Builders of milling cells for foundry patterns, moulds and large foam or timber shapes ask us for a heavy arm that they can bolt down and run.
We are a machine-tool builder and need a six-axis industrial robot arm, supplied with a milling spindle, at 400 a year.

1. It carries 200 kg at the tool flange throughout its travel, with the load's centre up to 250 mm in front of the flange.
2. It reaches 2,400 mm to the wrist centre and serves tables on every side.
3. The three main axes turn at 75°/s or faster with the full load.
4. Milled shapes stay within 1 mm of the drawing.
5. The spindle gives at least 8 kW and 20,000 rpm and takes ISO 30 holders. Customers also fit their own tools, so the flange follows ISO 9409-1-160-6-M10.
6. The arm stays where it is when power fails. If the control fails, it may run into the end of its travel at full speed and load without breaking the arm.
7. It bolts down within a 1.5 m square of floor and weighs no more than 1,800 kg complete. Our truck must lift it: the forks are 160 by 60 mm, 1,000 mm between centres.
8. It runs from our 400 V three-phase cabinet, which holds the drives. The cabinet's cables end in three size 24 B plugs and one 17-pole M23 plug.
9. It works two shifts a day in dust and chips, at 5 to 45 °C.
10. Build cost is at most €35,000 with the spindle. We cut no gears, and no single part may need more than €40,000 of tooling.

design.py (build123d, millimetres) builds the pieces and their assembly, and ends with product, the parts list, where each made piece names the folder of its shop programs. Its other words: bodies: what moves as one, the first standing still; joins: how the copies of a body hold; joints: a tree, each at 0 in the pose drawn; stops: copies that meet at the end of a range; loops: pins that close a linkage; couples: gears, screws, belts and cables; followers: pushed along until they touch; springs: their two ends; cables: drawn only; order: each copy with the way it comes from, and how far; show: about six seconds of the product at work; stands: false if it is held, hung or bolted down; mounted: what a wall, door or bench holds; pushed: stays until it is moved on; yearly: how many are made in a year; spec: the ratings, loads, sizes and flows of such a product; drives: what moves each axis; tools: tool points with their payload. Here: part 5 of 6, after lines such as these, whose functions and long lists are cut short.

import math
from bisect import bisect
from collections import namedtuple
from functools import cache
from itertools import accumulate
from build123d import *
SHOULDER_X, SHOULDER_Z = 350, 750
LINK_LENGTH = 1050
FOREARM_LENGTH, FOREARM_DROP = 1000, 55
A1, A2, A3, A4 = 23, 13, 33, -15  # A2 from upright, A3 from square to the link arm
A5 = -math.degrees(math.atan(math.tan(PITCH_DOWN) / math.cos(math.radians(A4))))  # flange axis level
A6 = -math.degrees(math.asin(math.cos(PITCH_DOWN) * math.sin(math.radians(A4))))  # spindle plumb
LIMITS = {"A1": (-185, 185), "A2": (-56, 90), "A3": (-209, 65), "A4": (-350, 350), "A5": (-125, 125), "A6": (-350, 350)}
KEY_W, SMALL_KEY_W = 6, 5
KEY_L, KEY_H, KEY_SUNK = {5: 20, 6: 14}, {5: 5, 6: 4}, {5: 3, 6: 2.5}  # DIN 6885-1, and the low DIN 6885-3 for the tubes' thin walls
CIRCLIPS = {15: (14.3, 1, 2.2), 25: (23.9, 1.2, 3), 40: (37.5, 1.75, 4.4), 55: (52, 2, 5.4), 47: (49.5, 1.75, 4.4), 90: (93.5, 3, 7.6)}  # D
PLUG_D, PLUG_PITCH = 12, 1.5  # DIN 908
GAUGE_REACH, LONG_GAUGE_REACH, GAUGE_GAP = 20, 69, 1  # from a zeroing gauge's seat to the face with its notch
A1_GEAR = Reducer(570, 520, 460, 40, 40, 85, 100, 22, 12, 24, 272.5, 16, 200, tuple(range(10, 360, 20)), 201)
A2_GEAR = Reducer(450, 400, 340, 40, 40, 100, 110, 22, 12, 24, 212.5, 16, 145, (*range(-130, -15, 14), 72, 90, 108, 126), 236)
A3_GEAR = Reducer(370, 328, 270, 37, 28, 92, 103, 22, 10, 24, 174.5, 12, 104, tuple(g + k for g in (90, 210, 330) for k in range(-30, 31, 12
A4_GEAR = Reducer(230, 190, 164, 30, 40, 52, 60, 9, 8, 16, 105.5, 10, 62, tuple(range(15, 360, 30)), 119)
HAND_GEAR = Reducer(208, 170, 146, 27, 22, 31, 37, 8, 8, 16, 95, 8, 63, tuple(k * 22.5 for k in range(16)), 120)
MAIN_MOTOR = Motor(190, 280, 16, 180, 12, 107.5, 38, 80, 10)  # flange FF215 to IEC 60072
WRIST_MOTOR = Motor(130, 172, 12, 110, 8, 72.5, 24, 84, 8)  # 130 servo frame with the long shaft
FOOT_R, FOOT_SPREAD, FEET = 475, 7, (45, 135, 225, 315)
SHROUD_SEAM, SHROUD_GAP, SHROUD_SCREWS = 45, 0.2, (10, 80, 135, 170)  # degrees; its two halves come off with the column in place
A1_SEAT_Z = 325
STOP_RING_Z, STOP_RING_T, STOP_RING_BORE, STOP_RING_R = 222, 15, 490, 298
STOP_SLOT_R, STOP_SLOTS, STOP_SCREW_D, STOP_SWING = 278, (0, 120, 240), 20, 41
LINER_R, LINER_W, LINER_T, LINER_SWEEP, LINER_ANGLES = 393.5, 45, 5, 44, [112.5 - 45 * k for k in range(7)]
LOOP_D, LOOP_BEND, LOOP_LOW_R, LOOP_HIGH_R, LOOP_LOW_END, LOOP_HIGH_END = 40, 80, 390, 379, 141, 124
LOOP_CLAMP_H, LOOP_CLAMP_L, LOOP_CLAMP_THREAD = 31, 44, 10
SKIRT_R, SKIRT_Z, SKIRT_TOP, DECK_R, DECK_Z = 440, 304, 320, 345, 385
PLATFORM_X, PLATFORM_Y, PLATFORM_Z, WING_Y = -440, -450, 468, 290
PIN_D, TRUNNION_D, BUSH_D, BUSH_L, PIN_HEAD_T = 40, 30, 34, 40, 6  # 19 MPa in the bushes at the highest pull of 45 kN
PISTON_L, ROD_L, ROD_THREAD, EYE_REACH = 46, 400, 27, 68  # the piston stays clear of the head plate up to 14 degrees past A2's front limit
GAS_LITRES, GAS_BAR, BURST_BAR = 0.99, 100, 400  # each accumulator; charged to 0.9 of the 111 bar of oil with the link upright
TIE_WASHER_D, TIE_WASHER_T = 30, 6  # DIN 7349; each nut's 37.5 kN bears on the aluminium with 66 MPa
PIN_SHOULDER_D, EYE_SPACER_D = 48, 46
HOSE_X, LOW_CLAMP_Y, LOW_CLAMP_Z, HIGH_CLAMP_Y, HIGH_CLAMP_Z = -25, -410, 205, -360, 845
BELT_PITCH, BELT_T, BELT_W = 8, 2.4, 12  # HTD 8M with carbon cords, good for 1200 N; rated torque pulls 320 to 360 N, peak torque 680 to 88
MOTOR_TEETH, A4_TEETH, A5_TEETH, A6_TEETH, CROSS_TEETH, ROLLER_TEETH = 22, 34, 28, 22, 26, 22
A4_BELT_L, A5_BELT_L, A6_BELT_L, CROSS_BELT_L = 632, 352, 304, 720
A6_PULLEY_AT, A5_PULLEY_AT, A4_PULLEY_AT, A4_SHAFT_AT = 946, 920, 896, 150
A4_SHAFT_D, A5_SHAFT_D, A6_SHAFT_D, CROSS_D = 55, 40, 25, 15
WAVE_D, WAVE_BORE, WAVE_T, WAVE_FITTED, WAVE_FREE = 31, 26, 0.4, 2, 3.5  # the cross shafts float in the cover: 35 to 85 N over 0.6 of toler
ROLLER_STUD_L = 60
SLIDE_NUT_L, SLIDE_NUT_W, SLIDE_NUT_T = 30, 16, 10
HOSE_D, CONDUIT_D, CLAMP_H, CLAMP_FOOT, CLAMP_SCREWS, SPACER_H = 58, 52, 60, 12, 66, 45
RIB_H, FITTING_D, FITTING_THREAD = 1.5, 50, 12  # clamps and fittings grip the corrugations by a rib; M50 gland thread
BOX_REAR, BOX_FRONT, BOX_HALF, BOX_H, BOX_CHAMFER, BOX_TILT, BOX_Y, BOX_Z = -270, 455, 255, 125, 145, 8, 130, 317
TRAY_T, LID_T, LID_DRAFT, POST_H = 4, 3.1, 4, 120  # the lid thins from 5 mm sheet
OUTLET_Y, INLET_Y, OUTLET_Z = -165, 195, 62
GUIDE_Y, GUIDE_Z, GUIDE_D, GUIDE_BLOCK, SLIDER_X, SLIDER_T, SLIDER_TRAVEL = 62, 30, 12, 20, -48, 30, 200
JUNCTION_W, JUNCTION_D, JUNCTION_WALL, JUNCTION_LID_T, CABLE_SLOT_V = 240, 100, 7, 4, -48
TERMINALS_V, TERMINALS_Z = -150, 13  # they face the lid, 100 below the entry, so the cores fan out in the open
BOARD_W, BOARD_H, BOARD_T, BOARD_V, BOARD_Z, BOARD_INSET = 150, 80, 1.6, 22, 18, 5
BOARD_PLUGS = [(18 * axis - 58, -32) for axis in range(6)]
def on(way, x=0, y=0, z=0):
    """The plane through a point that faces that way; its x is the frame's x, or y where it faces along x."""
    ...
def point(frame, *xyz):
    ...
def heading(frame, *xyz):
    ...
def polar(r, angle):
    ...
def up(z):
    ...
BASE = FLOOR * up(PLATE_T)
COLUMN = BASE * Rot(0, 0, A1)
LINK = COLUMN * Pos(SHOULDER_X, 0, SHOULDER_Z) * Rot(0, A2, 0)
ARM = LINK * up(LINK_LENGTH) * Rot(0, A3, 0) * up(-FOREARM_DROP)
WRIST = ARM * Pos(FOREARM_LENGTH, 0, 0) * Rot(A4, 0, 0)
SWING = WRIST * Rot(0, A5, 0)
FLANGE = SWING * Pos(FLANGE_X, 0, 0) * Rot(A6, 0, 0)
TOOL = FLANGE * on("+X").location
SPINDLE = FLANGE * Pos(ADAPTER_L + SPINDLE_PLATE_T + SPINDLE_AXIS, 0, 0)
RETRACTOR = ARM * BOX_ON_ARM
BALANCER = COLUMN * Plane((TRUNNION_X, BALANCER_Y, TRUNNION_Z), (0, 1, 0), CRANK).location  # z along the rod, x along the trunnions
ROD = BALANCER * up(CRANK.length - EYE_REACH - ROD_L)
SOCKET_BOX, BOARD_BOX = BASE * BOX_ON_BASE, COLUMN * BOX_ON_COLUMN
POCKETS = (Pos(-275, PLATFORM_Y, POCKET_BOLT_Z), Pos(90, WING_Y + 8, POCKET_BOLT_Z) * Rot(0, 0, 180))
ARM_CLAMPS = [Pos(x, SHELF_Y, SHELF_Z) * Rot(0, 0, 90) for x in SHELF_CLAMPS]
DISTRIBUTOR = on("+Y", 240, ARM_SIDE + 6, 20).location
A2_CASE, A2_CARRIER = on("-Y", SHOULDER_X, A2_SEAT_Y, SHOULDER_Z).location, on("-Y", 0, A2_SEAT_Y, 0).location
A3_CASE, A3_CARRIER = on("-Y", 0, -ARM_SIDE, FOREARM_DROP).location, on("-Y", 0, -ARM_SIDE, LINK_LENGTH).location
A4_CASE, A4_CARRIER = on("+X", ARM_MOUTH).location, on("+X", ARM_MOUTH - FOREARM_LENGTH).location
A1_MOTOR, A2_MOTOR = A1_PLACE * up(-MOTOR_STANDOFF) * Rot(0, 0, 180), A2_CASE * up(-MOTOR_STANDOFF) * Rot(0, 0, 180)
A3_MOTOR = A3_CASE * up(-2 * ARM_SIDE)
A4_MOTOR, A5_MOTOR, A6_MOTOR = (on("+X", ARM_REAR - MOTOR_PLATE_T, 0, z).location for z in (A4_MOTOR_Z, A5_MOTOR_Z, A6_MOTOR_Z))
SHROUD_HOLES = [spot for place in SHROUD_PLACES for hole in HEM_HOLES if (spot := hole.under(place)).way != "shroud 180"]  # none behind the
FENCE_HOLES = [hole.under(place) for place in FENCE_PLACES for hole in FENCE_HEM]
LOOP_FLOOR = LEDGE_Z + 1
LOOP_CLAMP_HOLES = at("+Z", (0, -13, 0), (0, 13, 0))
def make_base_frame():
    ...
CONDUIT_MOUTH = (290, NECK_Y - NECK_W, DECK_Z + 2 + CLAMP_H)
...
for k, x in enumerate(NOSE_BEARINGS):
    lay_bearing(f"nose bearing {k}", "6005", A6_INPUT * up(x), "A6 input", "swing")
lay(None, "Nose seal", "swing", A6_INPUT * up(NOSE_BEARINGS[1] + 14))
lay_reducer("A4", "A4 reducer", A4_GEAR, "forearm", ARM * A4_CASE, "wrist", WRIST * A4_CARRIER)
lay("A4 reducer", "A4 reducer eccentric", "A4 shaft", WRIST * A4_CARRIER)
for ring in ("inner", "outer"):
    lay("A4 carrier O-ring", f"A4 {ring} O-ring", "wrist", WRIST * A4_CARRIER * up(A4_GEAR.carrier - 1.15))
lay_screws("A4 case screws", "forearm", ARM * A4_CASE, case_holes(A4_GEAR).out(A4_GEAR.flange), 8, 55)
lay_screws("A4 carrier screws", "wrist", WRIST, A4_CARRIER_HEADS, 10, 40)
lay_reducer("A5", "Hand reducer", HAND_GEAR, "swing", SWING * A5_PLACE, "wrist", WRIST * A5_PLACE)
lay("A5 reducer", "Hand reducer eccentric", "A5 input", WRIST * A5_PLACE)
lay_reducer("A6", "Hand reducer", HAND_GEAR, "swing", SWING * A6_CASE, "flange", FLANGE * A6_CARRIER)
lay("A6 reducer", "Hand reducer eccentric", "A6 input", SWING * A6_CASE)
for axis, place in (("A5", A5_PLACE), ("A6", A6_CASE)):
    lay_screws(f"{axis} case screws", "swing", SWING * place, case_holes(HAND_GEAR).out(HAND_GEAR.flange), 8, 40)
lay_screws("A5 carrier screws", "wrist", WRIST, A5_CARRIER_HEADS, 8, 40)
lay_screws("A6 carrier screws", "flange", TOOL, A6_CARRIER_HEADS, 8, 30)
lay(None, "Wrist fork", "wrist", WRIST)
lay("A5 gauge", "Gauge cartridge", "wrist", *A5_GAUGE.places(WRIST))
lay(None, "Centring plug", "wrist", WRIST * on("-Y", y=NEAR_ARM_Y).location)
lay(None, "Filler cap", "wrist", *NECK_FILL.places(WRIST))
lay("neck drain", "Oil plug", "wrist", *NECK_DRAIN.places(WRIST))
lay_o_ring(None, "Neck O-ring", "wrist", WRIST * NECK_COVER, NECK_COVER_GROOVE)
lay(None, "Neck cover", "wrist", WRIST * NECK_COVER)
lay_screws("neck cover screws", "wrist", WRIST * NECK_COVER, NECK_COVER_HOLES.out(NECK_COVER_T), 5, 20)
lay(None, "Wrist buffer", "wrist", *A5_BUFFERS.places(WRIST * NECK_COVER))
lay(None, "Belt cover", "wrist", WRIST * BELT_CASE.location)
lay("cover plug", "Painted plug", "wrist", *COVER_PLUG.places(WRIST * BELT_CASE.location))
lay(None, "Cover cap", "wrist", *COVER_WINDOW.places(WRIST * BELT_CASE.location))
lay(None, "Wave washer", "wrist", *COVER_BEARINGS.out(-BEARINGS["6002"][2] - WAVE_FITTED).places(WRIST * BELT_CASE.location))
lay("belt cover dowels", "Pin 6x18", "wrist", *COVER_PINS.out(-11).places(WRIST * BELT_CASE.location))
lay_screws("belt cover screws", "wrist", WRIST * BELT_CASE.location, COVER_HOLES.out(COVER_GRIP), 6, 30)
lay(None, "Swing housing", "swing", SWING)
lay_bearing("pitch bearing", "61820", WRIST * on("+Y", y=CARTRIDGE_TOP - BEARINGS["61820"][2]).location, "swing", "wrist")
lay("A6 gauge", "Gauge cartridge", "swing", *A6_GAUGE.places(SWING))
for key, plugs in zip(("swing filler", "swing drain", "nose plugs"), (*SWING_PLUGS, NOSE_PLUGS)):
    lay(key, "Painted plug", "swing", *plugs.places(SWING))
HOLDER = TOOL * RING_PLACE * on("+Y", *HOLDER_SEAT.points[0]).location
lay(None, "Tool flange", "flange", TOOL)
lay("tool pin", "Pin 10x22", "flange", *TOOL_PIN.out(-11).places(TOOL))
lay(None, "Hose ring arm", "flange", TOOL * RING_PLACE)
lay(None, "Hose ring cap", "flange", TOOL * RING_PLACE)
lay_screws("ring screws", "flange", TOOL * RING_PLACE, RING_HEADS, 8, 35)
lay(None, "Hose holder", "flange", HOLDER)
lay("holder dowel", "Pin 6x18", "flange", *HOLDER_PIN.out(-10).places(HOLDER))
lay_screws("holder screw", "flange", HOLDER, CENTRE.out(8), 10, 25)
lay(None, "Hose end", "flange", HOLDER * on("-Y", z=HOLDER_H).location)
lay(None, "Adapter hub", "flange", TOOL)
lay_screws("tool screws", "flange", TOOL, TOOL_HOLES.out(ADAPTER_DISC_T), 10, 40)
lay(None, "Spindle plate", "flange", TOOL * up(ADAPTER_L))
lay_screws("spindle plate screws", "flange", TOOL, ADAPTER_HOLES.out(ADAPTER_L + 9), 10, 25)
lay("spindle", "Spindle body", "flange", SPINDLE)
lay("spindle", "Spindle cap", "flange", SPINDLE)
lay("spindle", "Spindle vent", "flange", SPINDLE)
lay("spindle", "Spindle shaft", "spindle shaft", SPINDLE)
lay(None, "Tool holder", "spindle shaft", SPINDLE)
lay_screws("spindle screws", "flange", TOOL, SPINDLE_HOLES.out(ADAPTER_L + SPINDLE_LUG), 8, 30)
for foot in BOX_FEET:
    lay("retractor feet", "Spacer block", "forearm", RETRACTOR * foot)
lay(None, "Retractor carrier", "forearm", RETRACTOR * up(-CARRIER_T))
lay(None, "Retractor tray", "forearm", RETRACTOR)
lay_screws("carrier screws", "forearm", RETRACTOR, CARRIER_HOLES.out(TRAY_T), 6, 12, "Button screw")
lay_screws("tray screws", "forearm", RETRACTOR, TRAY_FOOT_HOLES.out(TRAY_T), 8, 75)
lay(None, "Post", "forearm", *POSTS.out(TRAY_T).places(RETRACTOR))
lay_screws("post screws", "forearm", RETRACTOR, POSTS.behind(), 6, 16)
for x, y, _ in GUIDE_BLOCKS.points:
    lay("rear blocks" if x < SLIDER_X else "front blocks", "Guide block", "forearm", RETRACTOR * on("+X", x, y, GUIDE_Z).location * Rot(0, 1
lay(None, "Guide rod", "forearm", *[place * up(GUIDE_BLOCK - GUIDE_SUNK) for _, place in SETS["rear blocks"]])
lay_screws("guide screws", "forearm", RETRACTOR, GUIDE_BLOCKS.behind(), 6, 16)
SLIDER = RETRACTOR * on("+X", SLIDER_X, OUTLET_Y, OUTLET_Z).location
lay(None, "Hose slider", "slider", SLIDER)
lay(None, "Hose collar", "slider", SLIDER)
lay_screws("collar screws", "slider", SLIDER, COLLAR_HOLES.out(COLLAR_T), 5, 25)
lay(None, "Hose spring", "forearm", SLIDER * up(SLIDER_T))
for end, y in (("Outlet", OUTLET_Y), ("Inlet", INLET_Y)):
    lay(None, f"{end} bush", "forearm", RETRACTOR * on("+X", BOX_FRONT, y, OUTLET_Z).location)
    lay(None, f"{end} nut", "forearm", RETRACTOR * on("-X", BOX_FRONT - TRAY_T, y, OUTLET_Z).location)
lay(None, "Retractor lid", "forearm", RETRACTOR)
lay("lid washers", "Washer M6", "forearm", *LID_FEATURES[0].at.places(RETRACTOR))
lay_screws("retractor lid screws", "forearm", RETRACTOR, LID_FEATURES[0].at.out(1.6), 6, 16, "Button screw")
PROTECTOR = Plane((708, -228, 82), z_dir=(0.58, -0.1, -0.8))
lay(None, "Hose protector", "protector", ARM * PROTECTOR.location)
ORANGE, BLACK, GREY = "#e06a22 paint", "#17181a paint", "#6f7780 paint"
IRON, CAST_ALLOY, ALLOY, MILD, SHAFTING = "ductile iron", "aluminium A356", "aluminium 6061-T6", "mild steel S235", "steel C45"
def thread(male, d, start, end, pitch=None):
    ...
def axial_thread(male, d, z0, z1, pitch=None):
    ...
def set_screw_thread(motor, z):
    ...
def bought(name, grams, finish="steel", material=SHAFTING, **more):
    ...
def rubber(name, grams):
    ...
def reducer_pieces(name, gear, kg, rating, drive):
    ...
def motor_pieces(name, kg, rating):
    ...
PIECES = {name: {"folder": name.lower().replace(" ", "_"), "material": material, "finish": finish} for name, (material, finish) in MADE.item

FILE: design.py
PIECES["Piston"]["threads"] = [axial_thread(False, ROD_THREAD, 0, ROD_TAIL, ROD_PITCH)]
PIECES["Piston rod"]["threads"] = [axial_thread(True, ROD_THREAD, 0, ROD_GROOVES[0][1], ROD_PITCH), axial_thread(True, ROD_THREAD, ROD_GROOVES[1][2], ROD_L, ROD_PITCH)]
PIECES["Head plate"]["threads"] = [thread(False, 12, a, b) for a, b in zip(TIE_HOLES.out(DRUM_SPIGOT).points, TIE_HOLES.out(DRUM_SPIGOT + TIE_THREAD).points)]
for name in PLACES:
    kind, _, size = name.rpartition(" ")
    if standard := {"Screw": "ISO4762", "Set screw": "ISO4026", "Washer": "ISO7089", "Button screw": "ISO7380", "Flat screw": "ISO10642",
                    "Bolt": "ISO4017", "Pin": "ISO2338", "Nut": "ISO4032"}.get(kind):
        PIECES[name] = {"bought": f"{standard} {size}"}
for name in ("Screw M12x40", "Screw M10x45", "Screw M8x55", "Screw M8x40", "Screw M6x30"):  # painted over with the arm
    PIECES[name]["finish"] = ORANGE
PIECES["Bolt M24x70"]["finish"] = "blackened steel"
for name, grams, clearance in (("6002", 30, ""), ("6202", 45, ""), ("6008", 190, " C4"), ("6011", 390, " C4"), ("61905", 43, " C3"), ("61820", 310, " C3")):
    for ring, share in (("inner", 0.4), ("outer", 0.6)):
        PIECES[f"Bearing {name} {ring} ring"] = bought(f"ball bearing {name}-2RS{clearance}", share * grams, material="bearing steel 100Cr6")
O_RINGS = {  # bore and cord
    **{f"{axis} case O-ring": (case_ring_bore(gear), CASE_CORD) for axis, gear in (("A1", A1_GEAR), ("A2", A2_GEAR), ("A3", A3_GEAR), ("A4", A4_GEAR), ("Hand", HAND_GEAR))},
    **{f"{seat} O-ring": (face_ring_bores(gear)[k], FACE_CORD) for seat, gear, k in (
        ("A1 carrier", A1_GEAR, 0), ("A2 carrier", A2_GEAR, 0), ("A3 carrier", A3_GEAR, 0), ("A4 inner", A4_GEAR, 0), ("A4 outer", A4_GEAR, 1))},
    "Barrel O-ring": (BARREL_RING_D - 3, 3), "Rod O-ring": (32, 2.5), "Trunnion O-ring": (TRUNNION_D, 2.5),
    "Cartridge O-ring": (CARTRIDGE_GROOVE[0], 2.5), "Neck O-ring": (NECK_COVER_GROOVE[0], 2.5), "Cap O-ring": (31.5, 2)}
PIECES |= {name: {"bought": f"ORING {bore}x{cord}"} for name, (bore, cord) in O_RINGS.items()}
PIECES |= {f"Circlip {d}": bought(f"circlip DIN {471 if groove < d else 472} {d}x{thickness}", d * thickness * width / 50, "blackened steel", "spring steel", flexible=True)
           for d, (groove, thickness, width) in CIRCLIPS.items()}
PLUG_THREAD = [axial_thread(True, PLUG_D, 0, -10, PLUG_PITCH)]
ROLLER_UNIT = f"eccentric toothed belt tension roller HTD 8M, {ROLLER_TEETH} teeth, on sealed needle bearing"
EYE_UNIT = "rod end ISO 8133 with spherical plain bearing 40 and grease nipple, M27x2"
SPINDLE_UNIT = "air-cooled milling spindle motor 380 V 9 kW 24000 rpm, ISO 30"
PIECES |= {
    **reducer_pieces("A1 reducer", A1_GEAR, 135, 4900, "A1 input gear"), **reducer_pieces("A2 reducer", A2_GEAR, 102, 7000, "A2 input gear"),
    **reducer_pieces("A3 reducer", A3_GEAR, 66, 4400, "A3 input gear"), **reducer_pieces("A4 reducer", A4_GEAR, 17, 1400, "A4 reducer eccentric"),
    **reducer_pieces("Hand reducer", HAND_GEAR, 11, 1200, "Hand reducer eccentric"),
    **motor_pieces("Main motor", 26, "4.9 kW, 27 Nm, 80 Nm peak"), **motor_pieces("Wrist motor", 10, "2.5 kW, 10 Nm, 30 Nm peak"),
    "Bearing 6005 inner ring": {"bought": "BEARING 6005"}, "Bearing 6005 outer ring": {"bought": "BEARING 6005"},
    "Needle bearing 40": bought("needle roller bearing HK4020-2RS, sealed both sides and greased for life", 50, material="bearing steel 100Cr6"),
    "Needle bearing 25": bought("needle roller bearing HK2516", 27, material="bearing steel 100Cr6"),
    "Thrust bearing": bought("needle thrust bearing AXK2542 between two hardened washers AS2542", 21, material="bearing steel 100Cr6"),
    "Roller eccentric": bought(ROLLER_UNIT, 42), "Tension roller": bought(ROLLER_UNIT, 58),
    "Small mitre gear": bought("hardened mitre bevel gear, module 2.5, 24 teeth, bore 25", 190),
    "Large mitre gear 40": bought("hardened mitre bevel gear, module 3, 32 teeth, bore 40", 700),
    "Large mitre gear 15": bought("hardened mitre bevel gear, module 3, 32 teeth, bore 15", 850),
    "Motor pulley": bought(f"toothed pulley HTD 8M, {MOTOR_TEETH} teeth, bore 24", 280, threads=set_screw_thread(WRIST_MOTOR, PULLEY_SET_Z)),
    **{name: bought(f"flanged toothed pulley HTD 8M, {teeth} teeth, bore {bore}", grams) for name, teeth, bore, grams in (
        ("A4 pulley", A4_TEETH, A4_SHAFT_D, 410), ("A5 pulley", A5_TEETH, A5_SHAFT_D, 350), ("A6 pulley", A6_TEETH, A6_SHAFT_D, 200),
        ("Cross pulley 15", CROSS_TEETH, CROSS_D, 370), ("Cross pulley 25", CROSS_TEETH, A6_SHAFT_D, 330))},
    **{name: rubber(f"carbon-cord toothed belt HTD {length}-8M-{BELT_W}", length / 18) for name, length in (
        ("A4 belt", A4_BELT_L), ("A5 belt", A5_BELT_L), ("A6 belt", A6_BELT_L), ("Cross belt", CROSS_BELT_L))},
    "Slide nut": bought("sliding nut M8 30x16x10", 32, "zinc steel", threads=[axial_thread(False, 8, 0, SLIDE_NUT_T)]),
    "Roller stud": {"bought": f"ROD M8x{ROLLER_STUD_L}"}, "Cover cap": bought("flat ribbed blanking plug 30", 6, ORANGE, "rubber NBR"),
    "Wave washer": bought(f"wave spring washer {WAVE_BORE}x{WAVE_D}x{WAVE_T} for ball bearings, free height {WAVE_FREE}", 1, "blackened steel", "spring steel", flexible=True),
    "Tail shim": bought("shim ring 25x30x1", 2), "Shim ring": bought("spacer ring 15x21x7", 9), "Nose spacer": bought("spacer ring 25x31x34", 68), "Roller spacer": bought("spacer ring 8x20x21", 43),
    **{f"Key {w}": bought(f"parallel key DIN 6885 {w}x{KEY_H[w]}x{KEY_L[w]}", 3) for w in (KEY_W, SMALL_KEY_W)},
    "A5 shaft seal": rubber("radial shaft seal 40x52x5", 8), "A6 shaft seal": rubber("radial shaft seal 25x32x4", 2), "Core plug": bought("core plug 17", 10, "zinc steel"),
    "Expander plug": bought("expander sealing plug 7", 3, "zinc steel"),
    "Sleeve seal": rubber("radial shaft seal 25x42x7", 11), "Cross shaft seal": rubber("radial shaft seal 15x21x3", 1),

    "Hub seal": rubber("radial shaft seal 55x72x8", 30), "Stem seal": rubber("radial shaft seal 35x47x7", 12), "Nose seal": rubber("radial shaft seal 25x47x7", 15),
    "Rod seal": rubber("rod lip seal 36x46x7", 5), "Piston seal": rubber("piston lip seal 63x55x6.4", 6),
    "Rod wiper": rubber("metal-cased rod wiper seal 36x44x4", 6),
    "Rod bush": bought("self-lubricating bronze bush 36x46x13", 70, "bronze", "phosphor bronze"), "Trunnion bush": bought("wrapped bronze bush 30x34x40 with grease pockets", 70, "bronze", "phosphor bronze"),
    "Accumulator": bought(f"hydraulic bladder accumulator {GAS_LITRES} l {BURST_BAR} bar, nitrogen at {GAS_BAR} bar, long gas valve", 5400, BLACK,
                          threads=[axial_thread(True, 18, 0, -11, 1.5)]),
    "Pressure gauge": bought("pressure gauge 40 mm 400 bar with filling valve", 90, threads=PLUG_THREAD),
    "Burst disc": bought(f"burst disc plug M12x1.5, {BURST_BAR} bar", 28, threads=PLUG_THREAD),
    "Breather": bought("sintered breather plug M12x1.5", 25, "brass", "brass C360", threads=PLUG_THREAD),
    "Grease nipple": bought("grease nipple DIN 71412 M8", 6, "zinc steel", threads=[axial_thread(True, 8, 0, -8)]),
    "Rod eye": bought(EYE_UNIT, 1530, "blackened steel", threads=[axial_thread(False, ROD_THREAD, -EYE_REACH - ROD_NOSE, -EYE_REACH + 4, ROD_PITCH)]),
    "Rod eye ball": bought(EYE_UNIT, 170, material="bearing steel 100Cr6"), "Eye spacer": bought(f"spacer ring {PIN_D}x{EYE_SPACER_D}x{EYE_SPACER_L:g}", 50, "blackened steel"),
    "Tie rod washer": bought(f"heavy washer DIN 7349 13x{TIE_WASHER_D}x{TIE_WASHER_T}, 200 HV", 27, "zinc steel"),
    "Tie rod": {"bought": f"ROD M12x{TIE_L}", "finish": "blackened steel"}, "Foot washer": {"bought": "ISO7089 M24"},
    "Shoulder screw": bought("shoulder screw 20x16 M16, class 12.9", 140, "blackened steel", threads=[axial_thread(True, 16, 0, -22)]),
    "Anchor": bought("floor anchor M16 with washer and nut", 220, "zinc steel"),
    **{name: bought("magnetic screw plug DIN 908 M12x1.5 with seal", 12, finish, threads=PLUG_THREAD) for name, finish in (("Oil plug", "zinc steel"), ("Painted plug", ORANGE))},
    "Filler cap": bought("oil filler plug M12x1.5 with relief valve", 45, "blackened steel", threads=PLUG_THREAD),
    "Drain elbow": bought("banjo hose fitting M12x1.5", 50, "zinc steel", threads=PLUG_THREAD),
    "Drain cock": bought("capped oil drain fitting M12x1.5 with hose tail", 65, "zinc steel", threads=PLUG_THREAD),
    **{name: bought(f"zeroing gauge cartridge M10 with sprung pin and cap, reach {reach}", 25 + reach / 3, "blackened steel", threads=[axial_thread(True, 10, 0, -11)])
       for name, reach in (("Gauge cartridge", GAUGE_REACH), ("Long gauge cartridge", LONG_GAUGE_REACH))},
    "A1 buffer": bought("crush tube stop buffer 40x130 with M8 stud, 3.6 kJ at 55 kN", 420, "black rubber", threads=[axial_thread(True, 8, 0, -15)]),
    "A2 buffer": bought("crush tube stop buffer 28x90 on a steel foot, 2.9 kJ at 80 kN", 320, "black rubber"),
    "Buffer": bought("steel-cored polyurethane stop buffer 30x45", 80, "black rubber"),
    "Wrist buffer": bought("stop buffer 20x14 with M6 stud", 10, "black rubber", threads=[axial_thread(True, 6, 0, -10)]),
    "Spindle body": bought(SPINDLE_UNIT, 21000, "#c4c8cc paint", ALLOY), "Spindle cap": bought(SPINDLE_UNIT, 1500, BLACK, ALLOY), "Spindle vent": bought(SPINDLE_UNIT, 12, BLACK, ALLOY),
    "Spindle shaft": bought(SPINDLE_UNIT, 3900, threads=[axial_thread(False, 12, DRAW_BOLT[0], DRAW_BOLT[1] + 4)]),
    "Tool holder": bought("ISO 30 collet holder ER 25 with draw stud", 600, threads=[axial_thread(True, 12, *DRAW_BOLT)]),
    "Hose clamp": bought("hinged conduit clamp NW52 with gripping rib", 200, "black plastic", "PA6"), "Hose holder": bought("conduit end holder NW52", 950, "aluminium", ALLOY),
    "Hose end": bought("conduit ball joint with strain relief NW52", 650, "#2b2c2e plastic", "PA6"),
    "Hose protector": bought("conduit protector ring NW52", 90, "#2b2c2e plastic", "PA6"),
    "Outlet bush": bought("conduit sliding bush NW52", 110, "black plastic", "PA6", threads=[axial_thread(True, OUTLET_D, 0, -TRAY_T - LOCK_NUT_T, BUSH_PITCH)]),
    "Inlet bush": bought("conduit fitting NW29", 50, "black plastic", "PA6", threads=[axial_thread(True, INLET_D, 0, -TRAY_T - LOCK_NUT_T, BUSH_PITCH)]),
    "Outlet nut": bought("conduit lock nut NW52", 100, "chrome", "brass C360", threads=[axial_thread(False, OUTLET_D, 0, LOCK_NUT_T, BUSH_PITCH)]),
    "Inlet nut": bought("conduit lock nut NW29", 55, "chrome", "brass C360", threads=[axial_thread(False, INLET_D, 0, LOCK_NUT_T, BUSH_PITCH)]),
    "Guide rod": bought(f"hardened linear shaft 12x{GUIDE_L:.0f}", 240, "chrome", "hardened shaft steel"),
    "Post": bought("spacer post 16x120, M6 both ends", 62, "aluminium", ALLOY, threads=[axial_thread(False, 6, 0, 18), axial_thread(False, 6, POST_H, POST_H - 18)]),
    **{name: bought(f"keyed bulkhead connector size 24 B, 690 V, earthed frame for 6 modules: {modules}", 330, GREY, CAST_ALLOY) for name, modules in (
        ("Power socket", "5 of two 70 A contacts, 1 blank"), ("Wrist socket", "3 of four 40 A contacts, 3 blanks"), ("Tool socket", "1 of four 40 A contacts, 1 signal, 1 air, 3 blanks"))},
    "Data socket": bought("keyed M23 flange connector, 17 poles", 60, "chrome", "brass C360"),
    "Terminal strip": bought("front-entry terminal block on its rail, 690 V, 9 poles of 57 A and 13 of 24 A", 420, "grey plastic", "PA6"),
    "Grommet": rubber("cable grommet 70x46", 45), "Hose grommet": rubber("cable grommet 66x56", 30), "Window cap": rubber("ribbed blanking plug 30", 8),
    "Socket box entry": rubber("split cable grommet with strain relief, 4 ways", 40), "Board box entry": rubber("split cable grommet with strain relief, 12 ways", 35),
    "Screen spacer": bought("spacer sleeve 3.2x6x20", 3, "brass", "brass C360"),
    "Earth lug": bought("ring lug M6 for the earth wire", 2, "zinc steel", "copper"), "Hose collar": bought("conduit spring collar NW52", 50, "black plastic", "PA6"),
    "Loop clamp": bought("ribbed conduit strap clamp 40, tapped M6", 55, "aluminium", ALLOY,
                         threads=[thread(False, 6, a, b) for a, b in zip(LOOP_CLAMP_HOLES.points, LOOP_CLAMP_HOLES.out(LOOP_CLAMP_THREAD).points)]),
    "Conduit clamp": bought("hinged conduit clamp NW45 with gripping rib", 180, "black plastic", "PA6"),
    "Conduit fitting": bought("conduit fitting NW45, M50x1.5", 70, "black plastic", "PA6", threads=[axial_thread(True, FITTING_D, 0, -FITTING_THREAD, BUSH_PITCH)]),
    "Neck grommet": rubber("cable grommet 60x50 for a wall of 11", 28), "Plate grommet": rubber("cable grommet 60x50 for a wall of 8", 25),
    "Conduit sleeve": rubber("split conduit grommet sleeve 70x50", 90), "Flush cap": bought("flush ribbed blanking plug 26", 4, ORANGE, "rubber NBR"),
    "Distributor": bought("plug-in cable distributor, 4 motors and 4 resolvers", 700, "black plastic", "PA6",
                          threads=[thread(False, FITTING_D, DISTRIBUTOR_PORT.points[0], DISTRIBUTOR_PORT.out(-FITTING_THREAD - 2).points[0], BUSH_PITCH)])}


# ================================================================ Joins
def names(*keys):
    return [name for key in keys for name, _ in SETS[key]]


def one(key, index=0):
    return SETS[key][index][0]


def pressed(host, *keys):
    return [[name, one(host), "press"] for name in names(*keys)]


def clipped(host, *keys):
    return [[name, one(host), "snap"] for name in names(*(keys or (key for key in SETS if key in (f"{host} first clip", f"{host} second clip"))))]


def bearing_fit(key, on_shaft, housing=None):
    return [[one(key), one(on_shaft), "press"], *([[one(key, 1), one(housing), "press"]] if housing else [])]


# All screws and nuts are torqued and set with a sealing thread locker; tie rods are class 8.8. Belt cover and motor plate lie on flange sealant.
JOINS = [
    *pressed("Floor plate", "locating pins"), *pressed("Base frame", "Zeroing post"), *pressed("Column", "stop pin", "A1 seal", "A2 seal", "bracket dowels"),
    *[[name, one("Column"), "snap"] for name in names("Grommet", "Hose grommet", "Neck grommet")], *clipped("Conduit plate", "Plate grommet"),
    *pressed("socket box", "Socket box entry"), *pressed("board box", "Board box entry"),
    *[[one(f"pocket tube {k}"), one(f"pocket plate {k}"), "weld"] for k in (0, 1)],  # MAG fillets
    *pressed("Trunnion plate", "trunnion bush 0", "trunnion bush 1"), *pressed("Gland plate", "Rod wiper"), *pressed("Rear plate", "valve caps"),
    *pressed("Head plate", "Rod bush"), *pressed("Link arm", "A2 stop pin", "Conduit sleeve", "Flush cap"), *pressed("Belt cover", "Cover cap"),
    *pressed("Forearm", "A3 seal", "Expander plug", "motor plate dowels", "Window cap", "far caps"),
    *[join for host in ("A4 shaft", "A5 shaft", "A6 shaft", "A5 cross shaft", "A5 input", "A6 cross sleeve", "A6 idler", "Nose shaft") for join in clipped(host)],
    *pressed("A4 shaft", "A4 needle"), *bearing_fit("A4 shaft bearing", "A4 shaft", "Forearm"), *clipped("Forearm", "bulkhead clip"),
    *pressed("A5 shaft", "A6 shaft seal", "front needle"), *bearing_fit("A5 shaft bearing", "A5 shaft", "Wrist fork"),
    *pressed("A6 shaft", "Core plug"), *bearing_fit("tail bearing", "A6 shaft", "A5 pulley"), *bearing_fit("cap bearing", "A5 cross shaft"),
    *[join for body in ("A5 cross shaft", "A5 input") for join in bearing_fit(f"{body} bearing", body)],  # the belt cover slides off the outer rings
    *[join for body in ("A6 cross sleeve", "A6 idler") for join in pressed(body, f"{body} inner seal") + pressed(f"{body} cartridge", f"{body} seal")
      + bearing_fit(f"{body} bearing 0", body) + bearing_fit(f"{body} bearing 1", body)],
    *[join for k in (0, 1) for join in bearing_fit(f"nose bearing {k}", "Nose shaft")], *clipped("Swing housing", "nose bore clip"),
    *pressed("Swing housing", "Nose seal"), *bearing_fit("pitch bearing", "A6 idler cartridge", "Wrist fork"),
    *pressed("Wrist fork", "belt cover dowels", "A5 shaft seal"), *pressed("Tool flange", "tool pin"), *pressed("Hose ring arm", "holder dowel"),
    *[[one(half), one("Tool flange"), "clamp"] for half in ("Hose ring arm", "Hose ring cap")],
    *pressed("Hose holder", "Hose end")]  # the holder's hinged halves, drawn as one, clamp it


# ================================================================ Joints, gearing and drives
def hinge(name, parent, child, place, **more):
    return {"name": name, "type": "hinge", "on": parent, "moves": child, "at": point(place), "axis": heading(place, 0, 0, 1), **more}


def main_axis(name, parent, child, place, drawn):
    return hinge(name, parent, child, place, range=[round(limit - drawn, 1) for limit in LIMITS[name]])


ABOUT_X, ABOUT_Y = on("+X").location, on("+Y").location
# Beyond 113 degrees of A5 the controller keeps the hose holder off the forearm by A6.
# While the dress pack is fitted, its software limits on A4 and A6 keep the hose within the retractor's stroke.
JOINTS = [
    main_axis("A1", "base", "column", BASE * up(A1_SEAT_Z), A1), main_axis("A2", "column", "link arm", LINK * ABOUT_Y, A2),
    main_axis("A3", "link arm", "forearm", LINK * ELBOW.location, A3), main_axis("A4", "forearm", "wrist", ARM * A4_CASE, A4),
    main_axis("A5", "wrist", "swing", WRIST * ABOUT_Y, A5), main_axis("A6", "swing", "flange", TOOL, A6),
    hinge("spindle", "flange", "spindle shaft", SPINDLE),
    hinge("trailing stop", "base", "stop ring", BASE * up(STOP_RING_Z), range=[-STOP_SWING, STOP_SWING]),
    hinge("balancer swing", "column", "balancer", BALANCER * ABOUT_X),
    hinge("balancer stroke", "balancer", "rod", ROD, type="slide", range=[-3, 197]),
    hinge("protector", "forearm", "protector", ARM * PROTECTOR.location, slack=True, range=[-30, 30]),  # it turns on the hose and goes where that goes
    *[hinge(f"{axis} roller", "wrist", f"{axis} roller", SETS[f"{axis} roller"][1][1]) for axis in ("A5", "A6")],
    hinge("hose pull", "forearm", "slider", SLIDER, type="slide", range=[0, SLIDER_TRAVEL]),
    *[hinge(body, parent, body, place) for body, parent, place in (
        ("A1 rotor", "column", COLUMN * A1_MOTOR), ("A2 rotor", "column", COLUMN * A2_MOTOR), ("A3 rotor", "forearm", ARM * A3_MOTOR),
        ("A4 rotor", "forearm", ARM * A4_MOTOR), ("A5 rotor", "forearm", ARM * A5_MOTOR), ("A6 rotor", "forearm", ARM * A6_MOTOR),
        ("A4 shaft", "forearm", LONG * up(A4_PULLEY_AT)), ("A5 shaft", "wrist", LONG), ("A6 shaft", "wrist", LONG), ("A5 cross shaft", "wrist", A5_CROSS),
        ("A5 input", "swing", A5_INPUT), ("A6 cross sleeve", "wrist", A6_CROSS), ("A6 idler", "swing", A6_IDLER), ("A6 input", "swing", A6_INPUT))]]


def geared(follows, drive, ratio, follower, driver, **more):
    return {"follows": follows, "drive": drive, "ratio": ratio, "between": [follower, driver], **more}


def belted(follows, drive, loop, *pulleys):
    return {"follows": follows, "drive": drive, "between": names(*pulleys), "belt": one(loop)}


COUPLES = [
    *[geared(f"{axis} rotor", axis, sign * gear.ratio, one(f"{axis} input gear"), one(f"{axis} reducer", -1), unit=True)
      for axis, gear, sign in (("A1", A1_GEAR, 1), ("A2", A2_GEAR, -1), ("A3", A3_GEAR, 1))],
    *[geared(body, axis, sign * gear.ratio, one(f"{axis} reducer", -1), one(f"{axis} reducer", 1), unit=True)
      for body, axis, gear, sign in (("A4 shaft", "A4", A4_GEAR, 1), ("A5 input", "A5", HAND_GEAR, -1), ("A6 input", "A6", HAND_GEAR, -1))],
    belted("A4 rotor", "A4 shaft", "A4 belt", "A4 motor pulley", "A4 pulley"),
    belted("A5 cross shaft", "A5 input", "A5 cross belt", "A5 cross pulleys"),
    geared("A5 shaft", "A5 cross shaft", -1, one("A5 pinion"), one("A5 wheel")),
    belted("A5 rotor", "A5 shaft", "A5 belt", "A5 motor pulley", "A5 pulley"),
    geared("A6 idler", "A6 input", -1, one("A6 idler gear"), one("nose gear")),
    belted("A6 cross sleeve", "A6 idler", "A6 cross belt", "A6 cross pulleys"),
    geared("A6 shaft", "A6 cross sleeve", -1, one("A6 pinion"), one("A6 cross sleeve gear")),
    belted("A6 rotor", "A6 shaft", "A6 belt", "A6 motor pulley", "A6 pulley")]

DRIVES = [*[{"joint": axis, "by": [one(f"{axis} motor"), one(f"{axis} motor", -1)], "rated": rated, "peak": peak, "speed": speed, "brake": True, **more}
            for axis, rated, peak, speed, more in (("A1", 4600, 12000, 86, {}), ("A2", 5400, 16000, 84, {}), ("A3", 4400, 11000, 84, {}), ("A4", 1400, 3000, 100, {}),
                                                   ("A5", 1200, 2800, 110, {"with": "A4"}), ("A6", 900, 2500, 184, {"with": "A5"}))],
          {"joint": "spindle", "by": [one("spindle"), one("spindle", -1)], "rated": 7, "peak": 9, "speed": 144000, "brake": False}]


# ================================================================ Cables
def route(d, *stations, finish="black rubber"):
    """A cable through stations (body, frame, point, heading)."""
    return {"d": d, "finish": finish, "through": [[body, point(frame, *xyz), heading(frame, *Vector(way).normalized())] for body, frame, xyz, way in stations]}


def via(body, *pairs, frame=None):
    return [(body, frame or FRAMES[body], xyz, way) for xyz, way in pairs]


def beside(body, pairs, across, over):
    """The same way, so far to one side of it and above it."""
    return via(body, *[(point(Plane(xyz, Vector(0, 0, 1).cross(Vector(way)), way).location, across, over, 0), way) for xyz, way in pairs])


def around(body, r, z, angles):
    sense = math.copysign(1, angles[-1] - angles[0])
    return via(body, *[((*polar(r, a), z), (*polar(sense, a + 90), 0)) for a in angles])


def through_clamp(body, key, sense=1):
    return (body, SETS[key][0][1], (0, 0, CLAMP_H), (sense, 0, 0))


def to_plug(axis, motor, body, side):
    return (body, SETS[f"{axis} motor"][0][1], motor_plug(motor, side), (-1, 0, 0))


def on_loop(r, angle, z, sense, rise=0):
    return (*polar(r, angle), z), (*polar(sense, angle + 90), rise)


# The loop's bend travels half as far as A1, from -74 to 111 degrees; a long upper run sags and glides on the lower run and the liners
LOOP_TURN, LOOP_Z = 18.5 + A1 / 2, LOOP_FLOOR + LINER_T + LOOP_D / 2
LOOP_IN, LOOP_OUT = on_loop(LOOP_LOW_R - 6, LOOP_LOW_END + 21, 78, -1, 1), on_loop(LOOP_HIGH_R - 4, LOOP_HIGH_END + 20, 360, 0.05, 1)


def to_loop(way, socket, across, over):
    """From a socket, through the box's entry, into the lower end of the loop's conduit."""
    u, v, d = SOCKET_ENTRY[way]
    return route(d, ("base", SOCKET_LID * socket, (0, 0, -14) if socket is DATA_SOCKET else (-30, 0, -18), (0, 0, -1)),
                 *[("base", SOCKET_BOX, (u, CABLE_SLOT_V + v, z), (0, 0, -1)) for z in (0, -30)], *beside("base", [LOOP_IN], across, over))


def from_loop(way, across, over, *stations):
    return route(SOCKET_ENTRY[way][2], *beside("column", [LOOP_OUT], across, over), *stations)


def into_board_box(way, sense=1, z=0):
    u, v, _ = BOARD_ENTRY[way]
    return ("column", BOARD_BOX, (u, CABLE_SLOT_V + v, z), (0, 0, sense))


def on_terminals(way, sense=1):
    """Its sheath ends behind the entry, and its cores arch over to the terminals; they are drawn as one"""
    u, v = BOARD_ENTRY[way][0], TERMINALS_V + 15 * sense
    return [into_board_box(way, sense), in_board_box(u, v + 30, JUNCTION_D - 17 - 3 * sense, (0, -sense, 0)), in_board_box(u, v, TERMINALS_Z + TERMINALS_H, (0, 0, -sense))][::sense]


def earth_wire(key, body, *stations):
    return route(4, *stations, (body, SETS[f"{key} lug"][0][1], (16, 0, 2.6), (-1, 0, 0)), finish="#9cc43a plastic")


def in_board_box(u, v, z, way):
    return ("column", BOARD_BOX, (u, v, z), way)


def board_plug(axis):
    return in_board_box(BOARD_PLUGS[axis][0] + 4, BOARD_V + BOARD_PLUGS[axis][1] - 1, BOARD_Z + 7, (0, -1, 0))


# Supply, all from the cabinet, which holds the six drives, the spindle inverter and the stop circuit that cuts them:
#   motor power, 3 x 400 V from each drive: power and wrist sockets -> harnesses -> board box -> A1 and A2 leads, and arm conduit -> distributor -> A3 to A6 leads
#     A1 to A3, 17 A rated and 50 A peak: main harness 10 x 6 mm2 on the 70 A contacts and 57 A terminals, leads of 4 mm2
#     A4 to A6, 7 A rated and 20 A peak: wrist harness 12 x 1.5 mm2 on the 40 A contacts and 24 A terminals
#   brakes, 24 V 6 A from the brake relay: two cores of the wrist harness and of each lead
#   board supply, 27 V 0.3 A, and RS-422: data socket -> data cable -> resolver board J1
#   resolvers and thermistors, in screened twisted pairs: board J2 to J7 -> A1 and A2 signal leads, and arm conduit -> distributor -> A3 to A6 signal leads
#   spindle, 3 x 380 V 18 A from its inverter, 24 V and 6 bar air: tool socket -> tool cable -> tool hose -> retractor -> spindle lead
#   earth: a core of every power lead, with a screw of its own in both boxes (bolted bare to base and column), on link arm and forearm
HARNESS_WAY = (((-150, 190, 500), (1, 0, 0)), ((150, 170, 580), (1, -0.2, 0.2)), ((270, 70, 520), (0.2, -0.5, -1)), ((CONDUIT_MOUTH[0], -10, CONDUIT_MOUTH[2]), (0, -1, 0)))
HOSE_END = HOLDER * on("-Y", z=HOLDER_H).location
TURN_X, TURN_Y, TURN_R = SLIDER_X - 4, (OUTLET_Y + INLET_Y) / 2, (INLET_Y - OUTLET_Y) / 2
CABLES = [
    # Through A1: the harnesses' loose high-flex cores, 5 across at most, and the data cable fill half of one corrugated polyurethane conduit
    to_loop("motors", POWER_SOCKETS[0], 7, 0), to_loop("wrist", POWER_SOCKETS[1], -4, -9), to_loop("tool", POWER_SOCKETS[2], -8, 6), to_loop("data", DATA_SOCKET, 0, 12),
    route(LOOP_D, *via("base", LOOP_IN, on_loop(LOOP_LOW_R, LOOP_LOW_END + 8, LOOP_FLOOR + LOOP_CLAMP_H - 2, -1, 0.2), on_loop(LOOP_LOW_R, LOOP_LOW_END, LOOP_FLOOR + LOOP_CLAMP_H, -1)),
          *around("base", LOOP_LOW_R, LOOP_Z, (115, 85, 58, LOOP_TURN)), *via("base", on_loop(LOOP_LOW_R - 5, LOOP_TURN - 12, LOOP_Z + LOOP_BEND, 0, 1)),
          *via("column", *[on_loop(LOOP_HIGH_R, angle, LOOP_Z + 2 * LOOP_BEND - sag, 1, rise) for angle, sag, rise in ((LOOP_TURN - A1, 0, 0), (35, 20, -0.15), (65, 40, 0), (95, 24, 0.13))],
               on_loop(LOOP_HIGH_R, LOOP_HIGH_END, SKIRT_Z - LOOP_CLAMP_H, 1), on_loop(LOOP_HIGH_R - 1, LOOP_HIGH_END + 8, SKIRT_Z - LOOP_CLAMP_H, 1), LOOP_OUT)),
    from_loop("motors", 7, 0, *via("column", ((-318, 180, 460), (-0.45, -0.4, 1))), *on_terminals("motors")),
    from_loop("wrist", -4, -9, *via("column", ((-345, 205, 475), (-0.8, -0.3, 1))), *on_terminals("wrist")),
    from_loop("data", 0, 12, *via("column", ((-330, 200, 480), (-0.6, -0.3, 1))), into_board_box("data"), in_board_box(55, -12, BOARD_Z + 7, (0.3, 1, 0))),
    from_loop("tool", -8, 6, *via("column", ((-302, 222, 450), (0, 0, 1)), ((HOSE_MOUTH[0], WING_Y - 16, HOSE_MOUTH[2]), (0, 1, 0)))),
    # Tool hose: round the column, up the link arm, round the elbow
    route(HOSE_D, *via("column", ((HOSE_MOUTH[0], WING_Y - 16, HOSE_MOUTH[2]), (0, 1, 0)), ((-170, 432, 430), (1, 0.1, -0.45))),
          *around("column", 432, 368, (85, 66)), through_clamp("column", "column clamp 1", -1), *around("column", 448, 384, (22, 4)), through_clamp("column", "column clamp 0", -1),
          *via("column", ((335, -300, 408), (-0.25, -0.8, 0.4))), *via("link arm", ((-38, -445, -110), (0, -0.2, 1))),
          through_clamp("link arm", "link clamp 0"), *via("link arm", ((HOSE_X, -478, 540), (0, 0, 1))), through_clamp("link arm", "link clamp 1"),
          *via("link arm", ((50, -515, 975), (1, -0.5, 0.45))), *via("forearm", ((320, -510, 90), (1, 0.8, 0.05))), through_clamp("forearm", "arm clamp 1"),
          ("forearm", ARM * ARM_CLAMPS[1], (36, 0, CLAMP_H), (1, 0, 0))),
    route(30, ("forearm", ARM * ARM_CLAMPS[1], (36, 0, CLAMP_H), (1, 0, 0)), *via("forearm", ((440, 90, 175), (0.6, 0.8, 0)), ((550, 250, 240), (0.1, 0.7, 0.7))),
          *via("forearm", ((BOX_FRONT + 20, INLET_Y, OUTLET_Z), (-1, 0, 0)), ((BOX_FRONT - 90, INLET_Y, OUTLET_Z), (-1, 0, 0)), frame=RETRACTOR)),
    # Through the retractor, under the wrist, to the holder on the flange
    route(HOSE_D, *via("forearm", ((BOX_FRONT - 90, INLET_Y, OUTLET_Z), (-1, 0, 0)), frame=RETRACTOR),
          *via("slider", ((TURN_X, INLET_Y, OUTLET_Z), (-1, 0, 0)), ((TURN_X - TURN_R + 4, TURN_Y, OUTLET_Z), (0, -1, 0)), ((TURN_X, OUTLET_Y, OUTLET_Z), (1, 0, 0)), frame=RETRACTOR),
          *via("forearm", ((BOX_FRONT + 24, OUTLET_Y, OUTLET_Z), (1, 0, 0)), frame=RETRACTOR),
          *via("forearm", ((622, -135, 232), (0.35, -0.7, -0.62))), ("protector", ARM * PROTECTOR.location, (0, 0, 0), (0, 0, 1)),
          *via("wrist", ((-215, -40, -160), (0.35, 0.9, -0.25)), ((-130, 240, -90), (0.25, 0.5, 0.85))),
          *via("swing", ((35, 170, 145), (0.45, -0.75, 0.55))), ("flange", HOSE_END, (0, 0, -12), (0, 0, 1)), ("flange", HOSE_END, (0, 0, HOSE_END_L), (0, 0, 1))),
    route(16, ("flange", HOSE_END, (0, 0, HOSE_END_L), (0, 0, 1)), *via("flange", ((-40, 84, 175), (1, 0.2, -0.1)), ((70, 86, 185), (1, 0, 0.4)), ((128, 36, 236), (-0.1, -0.8, 0.3)), ((92, 0, 164), (0, 0, -1)), frame=SPINDLE)),
    # Arm harness: through the column, then in conduit through the link arm to the distributor
    route(22, *on_terminals("arm", -1), *via("column", *HARNESS_WAY)),
    *[route(6, board_plug(axis), into_board_box(axis, -1), *beside("column", HARNESS_WAY, *polar(15, 30 * axis)), finish="#2f7d3a plastic") for axis in range(2, 6)],
    route(CONDUIT_D, *via("column", HARNESS_WAY[-1], (CONDUIT_MOUTH, (0, -1, 0))), through_clamp("column", "column clamp 2"),
          *via("link arm", ((-80, -370, -210), (0.05, -0.45, 1)), (point(CONDUIT_PLATE, *CONDUIT_PLATE_EYE.points[0]), (0, 0, 1)), ((0, -258, 720), (0, 0.1, 1)),
               (point(HEAD_MOUTH.location, 0, 0, 64), HEAD_MOUTH.z_dir)),
          *via("forearm", ((130, -440, 140), (1, -0.2, 0.65)), ((275, -360, 200), (0.45, 1, 0.1))), through_clamp("forearm", "arm clamp 0"),
          *via("forearm", ((240, 55, 228), (0, 1, -0.05))), *via("forearm", ((0, 0, 42), (0, 0, -1)), ((0, 0, 10), (0, 0, -1)), frame=SETS["Conduit fitting"][0][1])),
    # A1 drain hose
    route(13, ("base", SETS["Drain elbow"][0][1], (-26, 0, 15), (-1, 0, 0)), ("base", SETS["Drain cock"][0][1], (0, 0, -60), (0, 0, 1))),
    # Earth wires
    earth_wire("socket box", "base", ("base", SOCKET_LID * POWER_SOCKETS[0], (0, -12, -18), (0, -0.5, -1)), ("base", SOCKET_BOX, (86, -22, 34), (0.3, 0.7, -0.6))),
    earth_wire("board box", "column", in_board_box(76, TERMINALS_V + 15, TERMINALS_Z + TERMINALS_H, (0.2, 0.6, 1))),
    earth_wire("link", "link arm", *via("link arm", ((-46, -312, -105), (0.3, 1, -0.2)))),
    earth_wire("forearm", "forearm", ("forearm", ARM * DISTRIBUTOR, (DISTRIBUTOR_W / 2, -35, 20), (1, 0, 0))),
    # Power and signal leads of the six motors
    *[lead for side, d, finish in ((1, 14, "#d9661f plastic"), (-1, 8, "#2f7d3a plastic")) for lead in (
        route(d, *(on_terminals("A1", -1) if side > 0 else (board_plug(0), into_board_box(0, -1))),
              *via("column", ((-270, 200, 590), (1, -0.2, 0.3)), ((A1_LEAD_MOUTH[0], 125, A1_LEAD_MOUTH[2] + 12 * side), (0, -1, 0))), to_plug("A1", MAIN_MOTOR, "column", side), finish=finish),
        route(d, *(on_terminals("A2", -1) if side > 0 else (board_plug(1), into_board_box(1, -1))),
              *via("column", ((-100, 225, 640 + 15 * side), (1, 0, 0.4))), to_plug("A2", MAIN_MOTOR, "column", side), finish=finish))],
    *[lead for side, d in ((1, 12), (-1, 8)) for lead in (
        route(14 if side > 0 else d, ("forearm", ARM * DISTRIBUTOR, (0, -15 - 15 * side, DISTRIBUTOR_H), (0, 0, 1)), to_plug("A3", MAIN_MOTOR, "forearm", side)),
        *[route(d, ("forearm", ARM * DISTRIBUTOR, (12 * side, DISTRIBUTOR_L / 2, 20 + 16 * k), (0, 1, 0)),
                *via("forearm", ((120, 138 + 16 * k, -90 - 12 * side), (-1, 0, 0)), ((-140, 150 + 16 * k, -90 - 12 * side), (-1, 0.1, 0.1 * k))),
                to_plug(axis, WRIST_MOTOR, "forearm", side)) for k, axis in enumerate(("A5", "A6", "A4"))])]]


# ================================================================ Order of assembly
def put(key, travel=150, sense=1, frame=None):
    """Copies come in along their own z, or along that of the frame; sense -1 is from below."""
    return {"put": names(key), "from": heading(frame or SETS[key][0][1], 0, 0, sense), "travel": travel}


def each(*keys):
    return [put(key) for key in keys]


def start(key):
    return {"put": names(key)}


def led(key, frame, *moves):
    return {"put": names(key), "path": [heading(frame, *move) for move in moves]}


def looped(key):
    """A motor's belt is hung on the shaft's pulley; a cross belt lies round its two pulleys as they are slid on"""
    return {"put": names(key), "in_place": "wound"}


def opened(key):
    """A rubber ring is stretched into its groove"""
    return {"put": names(key), "in_place": "opened"}


def built(name, steps, frame, travel, sense=1):
    return [{"group": name, "steps": steps}, {"put": [f"@{name}"], "from": heading(frame, 0, 0, sense), "travel": travel}]


def motor_steps(axis, wheel):
    return [*built(f"{axis} drive", [start(f"{axis} motor"), put(wheel), put(f"{axis} set screw")], SETS[f"{axis} motor"][0][1], 420, -1), put(f"{axis} motor screws", 320)]


def reducer_steps(axis, travel):
    rings = [opened(f"{axis} case O-ring"), *([put(f"{axis} carrier O-ring", 30)] if f"{axis} carrier O-ring" in SETS else [])]
    return built(f"{axis} gearing", [start(f"{axis} reducer"), *rings], SETS[f"{axis} reducer"][0][1], travel)

def cartridge_steps(body, frame):
    inner = [start(body), put(f"{body} inner seal", 30), put(f"{body} bearing 0", 60, -1), put(f"{body} first key", 40), put(f"{body} gear", 60, -1), put(f"{body} first clip", 30, -1)]
    return [*built(f"{body} unit", [start(f"{body} cartridge"), opened(f"{body} O-ring"), put(f"{body} seal", 60), *built(f"{body} shaft", inner, frame, 150, -1),
                                    put(f"{body} bearing 1", 60), put(f"{body} second key", 60)], frame, 220),
            put(f"{body} screws")]


def rear_key_step(axis):
    return led(f"{axis} shaft second key", LONG, (8, 0, 0), (0, 0, 120))


SHROUD_WAY = BASE * on(f"at {SHROUD_SEAM + 270}").location  # the rear half goes in at the front too, and is slid round on its ledge
ORDER = [
    start("Floor plate"), *each("Anchor", "locating pins"),
    *built("carousel", [
        start("Column"), put("A1 seal", 300, -1), put("A2 seal", 300, -1), put("stop pin"), *each("Grommet", "Hose grommet", "Neck grommet", "bracket dowels"),
        *each("column loop clamp", "column loop clamp screws"),
        *reducer_steps("A1", 250), put("A1 case screws"),
        *built("pedestal", [start("Base frame"), *built("trailing stop", [start("Stop ring"), put("A1 buffer 0", 60), put("A1 buffer 1", 60)], BASE, 150),
                            *each("Shoulder screw", "Zeroing post", "Drain cock", "Loop liner", "liner screws", "fence 0", "fence 1"),
                            *[put(f"fence screw {k}") for k in range(len(FENCE_HOLES))], *each("base loop clamp", "base loop clamp screws")], BASE, 400, -1),
        put("A1 carrier screws", 300), put("Drain elbow", 250)], BASE, 200),
    *[led(f"foot {what} {angle}", BASE * Rot(0, 0, angle), (0, 0, 90), (500, 0, 0)) for angle in FEET for what in ("washers", "bolts")],
    {**put("rear shroud", 600, frame=SHROUD_WAY), "turn": {"at": point(BASE), "axis": (0, 0, 1), "angle": 180}}, put("front shroud", 600, frame=SHROUD_WAY),
    *[put(f"shroud screw {k}") for k in range(len(SHROUD_HOLES))],
    *each("A1 filler", "A1 gauge"), put("A2 plugs", 330),
    *reducer_steps("A2", 500), *each("A2 case screws", "A2 buffers", "A2 buffer screws"), *motor_steps("A1", "A1 input gear"), *motor_steps("A2", "A2 input gear"),
    *[step for k in range(3) for step in (put(f"column clamp {k}", 60),
                                          led(f"column clamp {k} screws", SETS[f"column clamp {k}"][0][1], (0, 0, 130), (0, -300, 0) if k < 2 else (300, 0, 0)))],
    put("Shoulder band", 200), *each("band screw 0", "band screw 1", "band screw 2"),
    *built("upper arm", [start("Link arm"), put("A2 stop pin"), put("Conduit sleeve"), put("Conduit plate", 350), put("conduit plate screws", 350),
                         put("Plate grommet", 350)], LINK * A2_CARRIER, 600), put("A2 carrier screws", 300),
    *each("Flush cap", "A2 gauge", "link lug", "link earth screw", "Eye spacer"),
    put("bracket 0", 60, frame=COLUMN), put("bracket 1", 60, frame=COLUMN), put("bracket screws", 300),
    *built("counterbalance", [
        start("Head plate"), put("Barrel O-ring", 40, -1), *each("Rod seal", "Rod bush", "Gland plate", "Rod wiper", "gland screws", "gallery 0", "gallery 1", "gallery 2", "Accumulator"),
        *built("plunger", [start("Piston rod"), opened("Rod O-ring"), put("Piston", 80, -1), opened("Piston seal")], BALANCER, 400, -1), put("Rod eye"),
        put("Cylinder barrel", 400, -1), put("Tie rod", 100, -1), put("front nuts"), put("Front cover", 520, -1), put("Trunnion plate", 250, -1),
        put("Tie rod washer", 200), put("cylinder nuts", 200), put("Breather"),
        put("Rear cover", 200, -1), put("Rear plate", 100, -1), *each("rear nuts", "valve caps", "trunnion bush 0", "trunnion bush 1")], COLUMN * Rot(0, -80, 0), 700),
    opened("dust rings"), *each("trunnion pin 0", "trunnion screws 0", "nipple 0", "trunnion pin 1", "trunnion screws 1", "nipple 1", "Crank pin", "crank pin screw"),
    *built("elbow", [start("Forearm"), *each("Expander plug", "A3 seal"), put("motor plate dowels", 40, -1), *reducer_steps("A3", 200),
                     *each("A3 case screws", "A3 buffers", "A3 buffer screws", "A3 gauge", "A4 gauge", "A3 filler", "A3 drain", "Window cap", "far caps",
                           "forearm lug", "forearm earth screw")], ARM * A3_CASE, 300, -1),
    *each("A3 carrier screws", "A3 plug"), *motor_steps("A3", "A3 input gear"),
    *built("outer shaft", [start("A4 shaft"), put("A4 needle", 50), put("A4 shaft first clip", 80), put("A4 shaft first key", 30)], LONG, 820, -1),
    *reducer_steps("A4", 150), put("A4 case screws"), put("A4 shaft bearing", 150, -1), put("bulkhead clip"),
    *built("fork", [start("Wrist fork"), put("A5 shaft seal", 480, -1), put("A5 shaft bearing", 480, -1), *each("belt cover dowels", "A5 gauge", "Filler cap", "neck drain")], LONG, 150, -1),
    put("A4 carrier screws", 480),
    *built("middle shaft", [start("A5 shaft"), put("A6 shaft seal", 50, -1), put("front needle", 50, -1),
                            put("A5 shaft first key", 30), put("A5 pinion", 60, -1)], LONG, 1320, -1),
    *built("inner shaft", [start("A6 shaft"), put("Core plug", 30, -1), put("front thrust", 40, -1), put("A6 shaft first key", 30), put("A6 pinion", 60, -1),
                           put("A6 shaft first clip", 30, -1)], LONG, 1340, -1),
    put("A5 wheel", 420, -1, LONG),
    *built("neck shaft", [start("A5 cross shaft"), put("A5 cross shaft first clip", 60), put("A5 cross shaft first key", 30)], A5_CROSS, 280, -1),
    *each("Shim ring", "cap bearing"), *cartridge_steps("A6 cross sleeve", A6_CROSS),
    *built("sealed cap", [start("Bearing cap"), opened("Cap O-ring")], A5_CROSS, 150), put("cap screws"),
    *built("sealed cover", [start("Neck cover"), opened("Neck O-ring")], WRIST * NECK_COVER, 340), put("neck cover screws", 320), put("Wrist buffer", 320),
    *built("hand", [
        start("Swing housing"),
        *built("nose", [start("Nose shaft"), put("nose bearing 0", 100, -1), put("nose bearing 1", 100), put("Nose spacer", 100, -1), put("Nose shaft first key", 30)], A6_INPUT, 200),
        *each("nose bore clip", "Nose seal"), led("Nose shaft second key", A6_INPUT, (10, 0, 0), (0, 0, 80)),
        *[led(key, SWING, (-26, 0, 0), (0, -180, 0)) for key in ("nose gear", "Nose shaft second clip")],
        *reducer_steps("A5", 150), put("A5 case screws"), *reducer_steps("A6", 150), *each("A6 case screws", "A6 gauge", "swing filler", "swing drain", "nose plugs")], A6_INPUT, 300),
    *each("Centring plug", "A5 carrier screws"),
    *built("pitch shaft", [start("A5 input"), put("A5 input first key", 30)], A5_INPUT, 280, -1),
    *cartridge_steps("A6 idler", A6_IDLER), put("pitch bearing"),
    put("A6 cross pulleys", 80), looped("A6 cross belt"), *each("A6 cross sleeve second clip", "A6 idler second clip", "A6 roller", "A6 roller screw", "Roller stud", "Roller spacer"),
    *[step for body in ("A5 cross shaft", "A5 input") for step in (put(f"{body} second clip", 60, -1), put(f"{body} second key", 40))],
    put("A5 cross pulleys", 60, -1), looped("A5 cross belt"),
    *each("A5 cross shaft bearing", "A5 input bearing", "A5 roller"), *built("sprung cover", [start("Belt cover"), put("Wave washer", 60)], WRIST * BELT_CASE.location, 150),
    *each("belt cover screws", "A5 roller nut", "Cover cap", "cover plug"),
    rear_key_step("A4"), *each("A4 pulley", "A4 shaft second clip", "A5 shaft second clip"), rear_key_step("A5"), *each("A5 pulley", "tail bearing", "Tail shim"),
    rear_key_step("A6"), *each("A6 pulley", "A6 shaft second clip"), looped("A4 belt"), looped("A5 belt"), looped("A6 belt"),
    *built("motor carrier", [start("Motor plate"), put("Slide nut", 30)], ARM * MOTOR_PLATE, 100, -1), put("motor plate screws"),
    *motor_steps("A4", "A4 motor pulley"), *motor_steps("A5", "A5 motor pulley"), *motor_steps("A6", "A6 motor pulley"),
    *each("Tool flange", "A6 carrier screws", "tool pin"), put("Hose ring arm", frame=FLANGE), put("Hose ring cap", 150, -1, FLANGE),
    *each("ring screws", "holder dowel", "Hose holder", "holder screw", "Hose end", "Adapter hub", "tool screws", "Spindle plate", "spindle plate screws"),
    put("spindle", frame=TOOL), put("spindle screws", 200), put("Tool holder", 100, -1),
    *each("link clamp 0", "link clamp 0 screws", "link clamp 1 spacer", "link clamp 1", "link clamp 1 screws"),
    *each("arm clamp 0", "arm clamp 0 screws", "arm clamp 1", "arm clamp 1 screws", "Distributor", "distributor screws", "Conduit fitting", "retractor feet"),
    *built("retractor", [
        start("Retractor tray"), *each("Outlet bush", "Outlet nut", "Inlet bush", "Inlet nut", "Post", "post screws"),
        *built("hose guide", [start("Hose slider"), put("Hose collar", 40, -1), put("collar screws"), put("Guide rod", 300), put("rear blocks", 40, -1), put("front blocks", 40, -1)], RETRACTOR, 150),
        put("guide screws"), put("Retractor carrier", 40, -1), put("carrier screws")], RETRACTOR, 200),
    put("tray screws"), put("Hose spring", frame=RETRACTOR), *each("Retractor lid", "lid washers", "retractor lid screws"), put("Hose protector", frame=ARM * A3_CASE),
    *each("socket box", "socket box screws", "Socket box entry", "socket box lug", "socket box earth screw"),
    *each("socket box gasket", "Socket lid", "socket box lid screws", "Power socket", "Data socket", "socket screws"),
    *each("board box", "board box screws", "Board box entry", "board box lug", "board box earth screw"),
    *each("Resolver board", "Screen spacer", "Board screen", "board screws", "Terminal strip", "terminal screws", "board box gasket", "Board lid", "board box lid screws"),
    *[step for k, place in enumerate(POCKETS) for step in (
        *built(f"fork pocket {k}", [start(f"pocket tube {k}"), put(f"pocket plate {k}", 50, -1)], COLUMN * place * on("-Y").location, 200), put(f"pocket bolts {k}", 300))]]


def tool_at(reach, height, swing):
    """The joint moves that bring the wrist centre to that reach and height, with the spindle plumb."""
    forearm = math.hypot(FOREARM_LENGTH, FOREARM_DROP)
    span = math.hypot(reach - SHOULDER_X, height - SHOULDER_Z)
    a2 = math.degrees(math.atan2(reach - SHOULDER_X, height - SHOULDER_Z) - math.acos((LINK_LENGTH**2 + span**2 - forearm**2) / (2 * LINK_LENGTH * span)))
    a3 = 90 - math.degrees(math.acos((LINK_LENGTH**2 + forearm**2 - span**2) / (2 * LINK_LENGTH * forearm)) + math.atan2(FOREARM_DROP, FOREARM_LENGTH))
    return {name: round(angle, 1) for name, angle in {"A1": swing, "A2": a2 - A2, "A3": a3 - A3, "A4": -A4, "A5": -a2 - a3 - A5, "A6": -A6}.items()}


if __name__ == "__main__":
    assembly = Compound(children=[
        PLACES["Floor plate"][0] * make_floor_plate(),  # Floor plate-1
        *[place * make_anchor() for place in PLACES["Anchor"]],  # Anchor
        *[place * make_pin(20, 60) for place in PLACES["Pin 20x60"]],  # Pin 20x60
        PLACES["Base frame"][0] * make_base_frame(),  # Base frame-1
        *[place * make_ring(25, 44, 4) for place in PLACES["Foot washer"]],  # Foot washer
        *[place * make_screw(24, 70, "ISO4017") for place in PLACES["Bolt M24x70"]],  # Bolt M24x70
        *[place * make_shoulder_screw() for place in PLACES["Shoulder screw"]],  # Shoulder screw
        PLACES["Stop ring"][0] * make_stop_ring(),  # Stop ring-1
        *[place * make_a1_buffer() for place in PLACES["A1 buffer"]],  # A1 buffer
        *[place * make_shroud() for place in PLACES["Shroud"]],  # Shroud
        *[place * make_loop_fence() for place in PLACES["Loop fence"]],  # Loop fence
        *[place * make_loop_liner() for place in PLACES["Loop liner"]],  # Loop liner
        *[place * make_screw(5, 12, "ISO10642") for place in PLACES["Flat screw M5x12"]],  # Flat screw M5x12
        *[place * make_loop_clamp() for place in PLACES["Loop clamp"]],  # Loop clamp
